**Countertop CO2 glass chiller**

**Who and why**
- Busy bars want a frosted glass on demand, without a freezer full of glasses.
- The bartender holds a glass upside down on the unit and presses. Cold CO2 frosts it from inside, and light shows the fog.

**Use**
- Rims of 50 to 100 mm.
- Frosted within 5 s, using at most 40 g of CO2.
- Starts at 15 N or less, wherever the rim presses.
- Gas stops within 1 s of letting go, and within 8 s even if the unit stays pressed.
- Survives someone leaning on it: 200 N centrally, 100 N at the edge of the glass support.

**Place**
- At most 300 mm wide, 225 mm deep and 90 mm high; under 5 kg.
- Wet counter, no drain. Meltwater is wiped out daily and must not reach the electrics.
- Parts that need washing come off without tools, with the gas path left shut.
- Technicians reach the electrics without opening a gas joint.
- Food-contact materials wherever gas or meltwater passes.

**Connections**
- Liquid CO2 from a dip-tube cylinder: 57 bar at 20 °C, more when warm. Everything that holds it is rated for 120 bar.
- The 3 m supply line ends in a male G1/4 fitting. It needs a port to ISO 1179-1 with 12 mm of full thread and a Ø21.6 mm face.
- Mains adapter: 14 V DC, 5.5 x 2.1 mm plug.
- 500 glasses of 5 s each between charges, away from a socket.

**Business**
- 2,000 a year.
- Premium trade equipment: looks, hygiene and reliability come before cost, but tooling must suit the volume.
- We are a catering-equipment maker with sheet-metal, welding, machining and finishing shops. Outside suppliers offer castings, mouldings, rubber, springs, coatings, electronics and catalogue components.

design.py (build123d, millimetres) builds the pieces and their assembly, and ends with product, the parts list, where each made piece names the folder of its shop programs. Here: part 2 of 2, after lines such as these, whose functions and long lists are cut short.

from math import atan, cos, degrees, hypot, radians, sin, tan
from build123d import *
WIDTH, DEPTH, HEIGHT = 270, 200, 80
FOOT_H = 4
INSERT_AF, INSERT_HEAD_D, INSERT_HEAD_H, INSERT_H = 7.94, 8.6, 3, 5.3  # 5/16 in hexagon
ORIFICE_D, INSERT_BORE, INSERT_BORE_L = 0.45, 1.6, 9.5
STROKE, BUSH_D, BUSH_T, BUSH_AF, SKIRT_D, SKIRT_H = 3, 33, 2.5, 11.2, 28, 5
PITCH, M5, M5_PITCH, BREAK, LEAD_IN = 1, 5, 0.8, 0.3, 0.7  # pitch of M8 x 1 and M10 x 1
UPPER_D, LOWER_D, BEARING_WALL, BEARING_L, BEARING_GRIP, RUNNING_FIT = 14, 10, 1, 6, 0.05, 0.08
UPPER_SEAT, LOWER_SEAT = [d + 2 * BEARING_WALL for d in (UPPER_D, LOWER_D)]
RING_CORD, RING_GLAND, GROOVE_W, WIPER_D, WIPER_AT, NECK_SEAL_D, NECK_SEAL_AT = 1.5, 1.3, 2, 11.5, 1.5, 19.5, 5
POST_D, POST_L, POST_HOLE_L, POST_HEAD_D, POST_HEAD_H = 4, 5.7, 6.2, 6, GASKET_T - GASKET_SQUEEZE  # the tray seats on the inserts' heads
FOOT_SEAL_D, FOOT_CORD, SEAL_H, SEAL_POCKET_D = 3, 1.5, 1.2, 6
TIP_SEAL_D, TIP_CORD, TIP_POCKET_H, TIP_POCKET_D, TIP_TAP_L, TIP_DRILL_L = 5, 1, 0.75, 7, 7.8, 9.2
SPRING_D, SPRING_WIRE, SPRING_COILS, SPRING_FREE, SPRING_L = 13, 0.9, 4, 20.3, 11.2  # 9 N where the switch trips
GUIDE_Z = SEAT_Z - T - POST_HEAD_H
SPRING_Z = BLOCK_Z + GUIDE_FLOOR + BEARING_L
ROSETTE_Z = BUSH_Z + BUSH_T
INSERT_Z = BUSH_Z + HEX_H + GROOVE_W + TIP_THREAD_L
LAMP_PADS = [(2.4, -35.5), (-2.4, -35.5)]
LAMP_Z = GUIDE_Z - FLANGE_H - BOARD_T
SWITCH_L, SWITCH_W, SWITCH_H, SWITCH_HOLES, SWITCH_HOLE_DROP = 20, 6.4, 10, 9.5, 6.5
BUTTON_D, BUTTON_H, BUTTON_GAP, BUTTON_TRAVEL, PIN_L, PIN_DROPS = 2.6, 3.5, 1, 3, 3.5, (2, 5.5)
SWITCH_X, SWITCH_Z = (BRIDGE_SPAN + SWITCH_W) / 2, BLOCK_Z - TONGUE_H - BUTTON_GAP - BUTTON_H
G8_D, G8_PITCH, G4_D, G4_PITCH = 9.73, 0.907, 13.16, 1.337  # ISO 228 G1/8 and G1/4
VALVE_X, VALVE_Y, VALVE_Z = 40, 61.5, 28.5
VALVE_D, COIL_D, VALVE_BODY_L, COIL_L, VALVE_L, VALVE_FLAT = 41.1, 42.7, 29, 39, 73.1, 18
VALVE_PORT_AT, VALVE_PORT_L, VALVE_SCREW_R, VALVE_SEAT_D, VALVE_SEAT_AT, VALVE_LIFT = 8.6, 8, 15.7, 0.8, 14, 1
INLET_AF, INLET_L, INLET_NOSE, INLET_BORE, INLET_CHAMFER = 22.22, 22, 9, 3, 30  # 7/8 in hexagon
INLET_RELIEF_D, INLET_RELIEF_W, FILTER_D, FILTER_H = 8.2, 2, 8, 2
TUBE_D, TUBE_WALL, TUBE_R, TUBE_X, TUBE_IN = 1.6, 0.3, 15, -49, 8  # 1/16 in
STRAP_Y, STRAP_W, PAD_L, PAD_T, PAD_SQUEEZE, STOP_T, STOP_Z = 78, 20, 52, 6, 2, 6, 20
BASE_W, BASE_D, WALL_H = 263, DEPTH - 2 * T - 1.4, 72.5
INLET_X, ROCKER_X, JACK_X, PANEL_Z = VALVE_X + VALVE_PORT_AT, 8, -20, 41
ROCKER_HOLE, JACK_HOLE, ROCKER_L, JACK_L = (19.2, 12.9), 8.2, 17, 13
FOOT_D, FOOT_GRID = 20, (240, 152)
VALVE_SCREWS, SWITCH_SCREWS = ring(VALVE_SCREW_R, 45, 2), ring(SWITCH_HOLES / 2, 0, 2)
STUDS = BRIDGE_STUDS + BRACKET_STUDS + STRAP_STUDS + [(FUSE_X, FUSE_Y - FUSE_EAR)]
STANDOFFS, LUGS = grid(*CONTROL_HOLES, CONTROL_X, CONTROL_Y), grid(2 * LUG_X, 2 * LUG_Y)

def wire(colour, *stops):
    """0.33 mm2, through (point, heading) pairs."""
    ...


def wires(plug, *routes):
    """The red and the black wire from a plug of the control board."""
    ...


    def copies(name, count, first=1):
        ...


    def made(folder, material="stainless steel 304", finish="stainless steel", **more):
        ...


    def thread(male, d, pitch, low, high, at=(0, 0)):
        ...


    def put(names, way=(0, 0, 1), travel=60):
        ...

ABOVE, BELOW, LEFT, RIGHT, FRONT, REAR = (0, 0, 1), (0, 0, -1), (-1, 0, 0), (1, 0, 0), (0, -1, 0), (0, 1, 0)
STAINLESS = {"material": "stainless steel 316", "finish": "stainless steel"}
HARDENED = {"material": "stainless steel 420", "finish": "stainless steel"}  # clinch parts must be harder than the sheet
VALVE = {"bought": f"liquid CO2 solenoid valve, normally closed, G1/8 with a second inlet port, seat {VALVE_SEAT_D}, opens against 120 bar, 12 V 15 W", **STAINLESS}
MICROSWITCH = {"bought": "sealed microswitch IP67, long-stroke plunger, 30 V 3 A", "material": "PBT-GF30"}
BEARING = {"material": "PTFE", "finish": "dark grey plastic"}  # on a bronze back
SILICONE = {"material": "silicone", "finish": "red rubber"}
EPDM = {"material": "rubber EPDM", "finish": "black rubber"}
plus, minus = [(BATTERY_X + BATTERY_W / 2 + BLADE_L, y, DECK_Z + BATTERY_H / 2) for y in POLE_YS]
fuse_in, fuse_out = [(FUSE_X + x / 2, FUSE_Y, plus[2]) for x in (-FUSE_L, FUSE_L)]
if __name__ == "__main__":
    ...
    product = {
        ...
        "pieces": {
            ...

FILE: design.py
            "Lug": made("lug"),
            "Battery strap": made("battery_strap"),
            "Battery pad": made("battery_pad", "foam", "black foam"),
            "Lamp board": made("lamp_board", "FR4", "green plastic"),
            "Control board": made("control_board", "FR4", "green plastic"),
            "LED": {"bought": "LED 5 mm white, 3.1 V 20 mA", "finish": "#d8d890 plastic", "material": "acrylic", "grams": 0.3},
            "Solenoid valve": {**VALVE, "grams": 520, "threads": [
                thread(False, G8_D, G8_PITCH, 0, VALVE_PORT_L),
                *[{"male": False, "d": G8_D, "pitch": G8_PITCH, "from": [side * VALVE_FLAT, 0, VALVE_PORT_AT], "to": [side * (VALVE_FLAT - VALVE_PORT_L), 0, VALVE_PORT_AT]} for side in (-1, 1)],
                *[thread(False, M5, M5_PITCH, 0, 10, at) for at in VALVE_SCREWS]]},
            "Valve plunger": {**VALVE, "grams": 18},
            "Relief valve": {"bought": "relief valve G1/8 with face seal, set to 120 bar", **STAINLESS, "threads": [thread(True, G8_D, G8_PITCH, -6.5, 0)]},
            "Feed tube": {"bought": "PEEK tube 1/16 in x 0.040 in, 200 bar", "material": "PEEK", "finish": "#c8b48c plastic", "flexible": True, "tube": TUBE_D},
            "Valve union": {"bought": "compression union 1/16 in x G1/8 with face seal, 200 bar", **STAINLESS, "threads": [thread(True, G8_D, G8_PITCH, -6.5, 0)]},
            "Stem union": {"bought": "compression union 1/16 in x M5 with face seal, 200 bar", **STAINLESS, "threads": [thread(True, M5, M5_PITCH, -4.5, 0)]},

            "Inlet filter": {"bought": f"sintered filter disc {FILTER_D} x {FILTER_H}, 40 micron", **STAINLESS},
            "Inlet washer": {"bought": "self-centring bonded seal G1/8, stainless with an EPDM lip", **STAINLESS},
            "Upper bearing": {"bought": f"PTFE-lined plain bush {UPPER_D} x {UPPER_SEAT} x {BEARING_L}", **BEARING},
            "Lower bearing": {"bought": f"PTFE-lined plain bush {LOWER_D} x {LOWER_SEAT} x {BEARING_L}", **BEARING},
            "Tray insert": {"bought": "headed, knurled threaded insert M3 for plastics", **STAINLESS, "threads": [thread(False, 3, 0.5, -POST_L, POST_HEAD_H)]},
            "Microswitch": {**MICROSWITCH, "finish": "black plastic"},
            "Switch plunger": {**MICROSWITCH, "finish": "red plastic"},
            "Battery": {"bought": "sealed lead-acid battery 12 V 2.3 Ah", "finish": "black plastic", "material": "ABS", "grams": 970},
            "Fuse holder": {"bought": "in-line fuse holder with mounting ear and 5 A mini blade fuse", "finish": "black plastic", "material": "PA6", "grams": 12},
            "Rocker switch": {"bought": "SWITCH rocker"},
            "Charging socket": {"bought": "JACK 5.5x2.1"},
            "Socket nut": {"bought": "ISO4035 M8x1"},
            "Wiper": {"bought": f"ORING {WIPER_D}x{RING_CORD}", **SILICONE},  # 50 Shore A, greased: it drags by 2 N
            "Neck seal": {"bought": f"ORING {NECK_SEAL_D}x{RING_CORD}", **SILICONE},
            "Foot seal": {"bought": f"ORING {FOOT_SEAL_D}x{FOOT_CORD}", **EPDM},
            "Tip seal": {"bought": f"ORING {TIP_SEAL_D}x{TIP_CORD}", **EPDM},
            "Spacer": {"bought": "nylon spacer 3.2 x 6 x 3", "finish": "white plastic", "material": "PA6"},
            "Guide screw": {"bought": "TAPPING 2.9x13", **STAINLESS},
            "Switch screw": {"bought": "ISO4762 M2x10", **STAINLESS},

            "Valve screw": {"bought": "ISO7380 M5x10", **STAINLESS},
            "Board screw": {"bought": "ISO7045 M3x6", **STAINLESS},
            "Tray screw": {"bought": "ISO7380 M3x8", **STAINLESS},
            "Base screw": {"bought": "ISO7380 M4x6", **STAINLESS},
            "Stud": {"bought": "STUD M4x10", **HARDENED},
            "Nut": {"bought": "ISO10511 M4", **STAINLESS},
            "Standoff": {"bought": "STANDOFF M3x8", **HARDENED},
            "Clinch nut": {"bought": "CLINCH M4", **HARDENED},
            "Foot": {"bought": f"FOOT {FOOT_D}x{FOOT_H}"},
            "Battery stop": {"bought": f"FOOT {FOOT_D}x{STOP_T}"},
        },
        "bodies": {
            "frame": [],
            "stem": ["Nozzle-1", "Orifice insert-1", "Tip seal-1", "Bush-1", "Stem-1", "Wiper-1", "Foot seal-1", "Stem block-1", "Stem union-1"],
            "rosette": ["Rosette-1"],
            "switch plunger": ["Switch plunger-1"],
            "valve plunger": ["Valve plunger-1"],
        },
        "joins": [
            *[[lug, "Housing-1", "weld"] for lug in copies("Lug", 4)],  # TIG, from inside, in a jig that stands on the tray's seat
            *[[nut, lug, "press"] for nut, lug in zip(copies("Clinch nut", 4), copies("Lug", 4))],
            *[[pin, "Base-1", "press"] for pin in copies("Stud", len(STUDS)) + copies("Standoff", 4)],
            *[[foot, "Base-1", "glue"] for foot in copies("Foot", 4) + copies("Battery stop", 2)],
            *[[pad, strap, "glue"] for pad, strap in zip(copies("Battery pad", 2), copies("Battery strap", 2))],
            *[[led, "Lamp board-1", "solder"] for led in copies("LED", 3)],
            *[[part, "Guide-1", "press"] for part in ["Upper bearing-1", "Lower bearing-1", *copies("Tray insert", 3)]],
            ["Stem block-1", "Stem-1", "glue"], ["Orifice insert-1", "Stem-1", "glue"], ["Stem union-1", "Stem block-1", "glue"],  # food-grade thread locker
            *[[bolt, "Solenoid valve-1", "glue"] for bolt in copies("Valve screw", 2)],  # thread locker
            *[[bolt, "Nut plate-1", "glue"] for bolt in copies("Switch screw", 2)],  # thread locker, once the switch is set
            ["Inlet filter-1", "Inlet connector-1", "press"],
            ["Inlet washer-1", "Inlet connector-1", "snap"],  # the rubber centring lip, behind the thread
            *[["Feed tube-1", union, "crimp"] for union in ("Valve union-1", "Stem union-1")],  # compression ferrules
            ["Rocker switch-1", "Base-1", "snap"],
            ["Ring nut-1", "Neck seal-1", "press"],  # the O-ring's grip, about 15 N
        ],
        "joints": [
            {"name": "press", "type": "slide", "on": "frame", "moves": "stem", "at": [0, 0, GUIDE_Z], "axis": BELOW, "range": [0, STROKE]},
            {"name": "turn", "type": "hinge", "on": "stem", "moves": "rosette", "at": [0, 0, ROSETTE_Z], "axis": ABOVE},  # 0.3 MPa on the bush, too little to gall
            {"name": "switch", "type": "slide", "on": "frame", "moves": "switch plunger", "at": [SWITCH_X, 0, SWITCH_Z], "axis": BELOW, "range": [0, BUTTON_TRAVEL]},
            {"name": "valve", "type": "slide", "on": "frame", "moves": "valve plunger", "at": [VALVE_X + VALVE_SEAT_AT, VALVE_Y, VALVE_Z], "axis": RIGHT, "range": [0, VALVE_LIFT]},
        ],
        "stops": [{"joint": "press", "at": 0, "between": ["Stem block-1", "Guide-1"]}, {"joint": "press", "at": STROKE, "between": ["Bush-1", "Guide-1"]}],
        "followers": [{"joint": "switch", "between": ["Switch plunger-1", "Stem block-1"], "toward": -1}],
        "bends": [["Feed tube-1", "Stem union-1"]],
        "springs": [{"copy": "Return spring-1", "from": ["frame", [0, 0, SPRING_Z]], "to": ["stem", [0, 0, SPRING_Z + SPRING_L]]}],
        "cables": [
            wire("red", (plus, RIGHT), (fuse_in, RIGHT)),
            *wires("battery", *[[((30, end[1] - 4, 30), LEFT), (end, LEFT)] for end in (fuse_out, minus)]),
            *wires("lamps", *[[((70, x - 46, 36), LEFT), ((20, x - 38, 20), LEFT), ((x, y, LAMP_Z), ABOVE)] for x, y in LAMP_PADS]),
            *wires("grid", *[[((70, -28, 30 - drop), LEFT), ((SWITCH_X + 6, -22, 24 - drop), (-1, 1, 0)), ((SWITCH_X, -SWITCH_L / 2 - PIN_L, SWITCH_Z - drop), REAR)] for drop in PIN_DROPS]),
            *wires("charger", *[[((42 + x, 0, 38), REAR), ((0, 42 + x, 38), LEFT), ((JACK_X + x, BASE_D / 2 - JACK_L, PANEL_Z), REAR)] for x in (-2, 2)]),
            *wires("rocker", *[[((58 + x, 10, 42), (-1, 2, 0)), ((16 + x, 48 + x, 42), (-1, 1, 0)), ((ROCKER_X + x, BASE_D / 2 - ROCKER_L, PANEL_Z), REAR)] for x in (-3.5, 3.5)]),
            *wires("valve", *[[((VALVE_X + VALVE_BODY_L + COIL_L / 2 + x, VALVE_Y - COIL_D / 2 - 10, VALVE_Z), REAR)] for x in (-3, 3)]),
        ],
        "order": [
            {"put": ["Base-1"]},
            put(copies("Stud", len(STUDS)) + copies("Standoff", 4), BELOW),
            put("Rocker switch-1", REAR), put("Charging socket-1", REAR), put("Socket nut-1", FRONT, 15),
            put("Battery stop-1", REAR, 15), put("Battery stop-2", FRONT, 15),
            {"group": "valve", "steps": [
                {"put": ["Solenoid valve-1", "Valve plunger-1"]}, put("Valve union-1", LEFT), put("Relief valve-1", FRONT),
                put("Valve bracket-1", LEFT), put(copies("Valve screw", 2), LEFT)]},
            put("@valve"), put(copies("Nut", 2, 5)),
            {"group": "inlet", "steps": [{"put": ["Inlet connector-1"]}, put("Inlet filter-1", REAR), put("Inlet washer-1", FRONT)]},
            put("@inlet", REAR),
            {"group": "head", "steps": [
                {"put": ["Guide-1"]}, put(copies("Tray insert", 3)), put("Lower bearing-1"), put("Return spring-1"),
                {"group": "stem", "steps": [{"put": ["Stem-1"]}, put("Wiper-1", BELOW), put("Tip seal-1"), put("Orifice insert-1")]},
                put("@stem"),
                {"group": "block", "steps": [{"put": ["Stem block-1"]}, put("Foot seal-1"), put("Stem union-1", LEFT)]},
                put("@block", BELOW),
                put("Upper bearing-1"),  # over the stem, with a sleeve, the block on the anvil: the wiper never passes its edge
                {"group": "lamps", "steps": [{"put": ["Lamp board-1"]}, put(copies("LED", 3))]},
                put("@lamps", BELOW),  # past the block
                put(copies("Spacer", 4), BELOW), put("Bridge-1", BELOW), put(copies("Guide screw", 4), BELOW),
                put(["Microswitch-1", "Switch plunger-1"], RIGHT), put("Nut plate-1", BELOW), put(copies("Switch screw", 2), RIGHT)]},
            put("@head"), put(copies("Nut", 4)),
            {"put": ["Feed tube-1"], "path": [[-TUBE_IN - 2, 0, 0], [0, 0, 80]]},
            put("Control board-1"), put(copies("Board screw", 4)),
            put("Battery-1"),
            *[step for k in (1, 2) for step in (
                {"group": f"strap {k}", "steps": [{"put": [f"Battery strap-{k}"]}, put(f"Battery pad-{k}", BELOW)]}, put(f"@strap {k}"))],
            put("Fuse holder-1"), put(copies("Nut", 5, 7)), put("Tray gasket-1"),
            {"group": "cover", "steps": [
                {"put": ["Housing-1"]},
                *[step for k, (x, y) in enumerate(LUGS, 1) for step in (
                    {"group": f"lug {k}", "steps": [{"put": [f"Lug-{k}"]}, put(f"Clinch nut-{k}", ABOVE, 3)]}, put(f"@lug {k}", BELOW))]]},
            put("@cover", ABOVE, 90), put(copies("Tray screw", 3)), put(copies("Base screw", 4), BELOW), put(copies("Foot", 4), BELOW),
            put("Neck seal-1"), put("Ring nut-1"), put("Bush-1"), put("Rosette-1"), put("Nozzle-1"),
        ],
        "show": [
            {"move": {"press": STROKE}, "seconds": 0.8}, {"move": {"valve": VALVE_LIFT}, "light": True, "seconds": 0.2}, {"light": True, "seconds": 3},
            {"move": {"press": 0, "valve": 0}, "light": False, "seconds": 0.8}, {"seconds": 1},
        ],
        "carries": [{"on": ["Rosette-1"], "newtons": 200}],
        "spec": {
            "size": [WIDTH, DEPTH, HEIGHT], "grams": 4500, "volts": 12, "watts": 16,
            "mates": [["Inlet connector-1", "G1/4"]],  # the supply line and the 14 V mains adapter are left out
            "loads": [{"in": name, "bar": 120} for name in ("Inlet connector-1", "Feed tube-1", "Stem block-1", "Stem-1", "Orifice insert-1")],
            "work": [{"drive": "press", "by": "hand", "out": "switch", "travel": STROKE - BUTTON_GAP, "newtons": 1.5}],
            "flows": [{"of": "liquid CO2", "bar": 57, "in": [INLET_X, VALVE_Y + VALVE_FLAT + INLET_L - 3, VALVE_Z], "out": [0, 0, INSERT_Z + INSERT_H - 0.3],
                       "open": {"valve": VALVE_LIFT}, "shut": {"valve": 0}, "bore": ORIFICE_D}],
        },
    }
